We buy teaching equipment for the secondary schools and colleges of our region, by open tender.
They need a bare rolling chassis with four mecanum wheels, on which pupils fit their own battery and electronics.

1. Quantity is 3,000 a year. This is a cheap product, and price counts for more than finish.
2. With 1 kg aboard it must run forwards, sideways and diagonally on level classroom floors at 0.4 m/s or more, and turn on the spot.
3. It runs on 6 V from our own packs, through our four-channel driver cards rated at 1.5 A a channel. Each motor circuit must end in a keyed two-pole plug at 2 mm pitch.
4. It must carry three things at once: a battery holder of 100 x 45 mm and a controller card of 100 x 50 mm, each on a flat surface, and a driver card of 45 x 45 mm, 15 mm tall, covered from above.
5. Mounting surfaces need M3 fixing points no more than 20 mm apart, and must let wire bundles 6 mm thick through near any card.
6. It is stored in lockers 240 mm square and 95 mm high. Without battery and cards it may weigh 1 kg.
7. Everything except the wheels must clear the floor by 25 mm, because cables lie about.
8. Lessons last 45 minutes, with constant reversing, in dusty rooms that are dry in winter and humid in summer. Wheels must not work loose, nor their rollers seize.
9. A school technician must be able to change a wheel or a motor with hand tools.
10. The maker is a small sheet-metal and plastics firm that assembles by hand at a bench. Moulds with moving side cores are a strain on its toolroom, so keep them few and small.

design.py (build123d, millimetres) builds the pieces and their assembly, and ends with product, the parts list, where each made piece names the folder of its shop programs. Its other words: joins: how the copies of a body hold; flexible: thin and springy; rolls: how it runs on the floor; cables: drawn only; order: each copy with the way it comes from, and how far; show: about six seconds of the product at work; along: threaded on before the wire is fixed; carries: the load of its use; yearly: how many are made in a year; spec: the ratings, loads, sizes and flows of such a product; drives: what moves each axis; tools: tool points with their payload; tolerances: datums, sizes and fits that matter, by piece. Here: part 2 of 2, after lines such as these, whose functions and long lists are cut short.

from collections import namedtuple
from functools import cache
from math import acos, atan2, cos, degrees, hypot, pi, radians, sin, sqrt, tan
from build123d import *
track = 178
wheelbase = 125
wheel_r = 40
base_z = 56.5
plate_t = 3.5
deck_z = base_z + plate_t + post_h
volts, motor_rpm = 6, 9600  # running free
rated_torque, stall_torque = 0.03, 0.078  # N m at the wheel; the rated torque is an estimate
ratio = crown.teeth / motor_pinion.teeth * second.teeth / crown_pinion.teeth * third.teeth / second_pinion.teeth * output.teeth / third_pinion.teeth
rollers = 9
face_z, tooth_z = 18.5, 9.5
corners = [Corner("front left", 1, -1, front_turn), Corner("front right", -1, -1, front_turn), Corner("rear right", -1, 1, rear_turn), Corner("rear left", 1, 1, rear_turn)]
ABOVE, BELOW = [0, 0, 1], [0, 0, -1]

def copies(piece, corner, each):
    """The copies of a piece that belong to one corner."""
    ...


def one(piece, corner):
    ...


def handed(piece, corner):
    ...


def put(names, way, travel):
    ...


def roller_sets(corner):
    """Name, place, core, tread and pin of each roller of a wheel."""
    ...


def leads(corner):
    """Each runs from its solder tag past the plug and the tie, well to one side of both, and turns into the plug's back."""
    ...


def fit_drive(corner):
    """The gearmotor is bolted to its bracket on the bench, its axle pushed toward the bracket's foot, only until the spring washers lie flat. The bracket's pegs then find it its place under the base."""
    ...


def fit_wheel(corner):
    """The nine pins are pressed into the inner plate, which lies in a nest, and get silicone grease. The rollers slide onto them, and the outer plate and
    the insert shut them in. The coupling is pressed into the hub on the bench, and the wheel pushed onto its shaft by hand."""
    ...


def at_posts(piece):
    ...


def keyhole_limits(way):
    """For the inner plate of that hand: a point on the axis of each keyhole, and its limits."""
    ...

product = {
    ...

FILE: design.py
    "joins": [*[[tread, core, "overmould"] for c in corners for _, _, core, tread, _ in roller_sets(c)],
              *[[pin, handed("inner plate", c), "press"] for c in corners for pin in copies("Roller pin", c, rollers)],
              *[[one("Coupling", c), mate, "press"] for c in corners for mate in (one("Output shaft", c), handed("inner plate", c))],
              *[[one("Cable tie", c), one(piece, c), "tie"] for c in corners for piece in ("Lead plug", "Inner gear case")]],
    "tolerances": {"Right-hand inner plate": keyhole_limits(1), "Left-hand inner plate": keyhole_limits(-1)},
    "drives": [{"joint": f"{c.name} wheel", "by": [one("Motor can", c), one("Motor rotor", c)], "rated": rated_torque, "peak": stall_torque, "speed": motor_rpm / ratio * 6, "brake": False}
               for c in corners],
    "rolls": {"along": [0, -1, 0], "wheels": [[f"{c.name} wheel", *copies("Roller tread", c, rollers)] for c in corners]},
    "tools": [{"on": "Base plate-1", "at": [0, 0, base_z + plate_t], "payload_kg": 1}],
    "carries": [{"on": ["Base plate-1"], "newtons": 10}],
    # The chassis is sold bare: battery, fuse, switch and drivers are the buyer's, and the cables end at the four plugs.
    # Motor rail: 6 V from the buyer's battery, 0.7 A with four wheels running free, 5.2 A with all four stalled.
    # Each of the four motors: one H-bridge channel of 1.5 A, through its keyed 2 A plug and a red and a black 28 AWG lead to its terminals
    # There is no brake, encoder, sensor, fan or stop button; a channel brakes by shorting its motor.
    "cables": [cable for c in corners for cable in leads(c)],
    "order": [
        {"put": ["Base plate-1"]},
        put(at_posts("Post"), ABOVE, 10),
        put(at_posts("Post screw"), BELOW, 15),
        *[step for c in corners for step in fit_drive(c)],
        put(["Deck-1"], ABOVE, 10),
        put(at_posts("Deck screw"), ABOVE, 15),
        *[step for c in corners for step in fit_wheel(c)],
    ],
    "show": [{"move": {"roll": 260}, "seconds": 2}, {"move": {"roll": -120}, "seconds": 2.5}, {"move": {"roll": 0}, "seconds": 1.5}],
    "spec": {"size": [track + 2 * face_z, wheelbase + 2 * wheel_r, deck_z + plate_t], "volts": volts,
             "grams": 760},
}
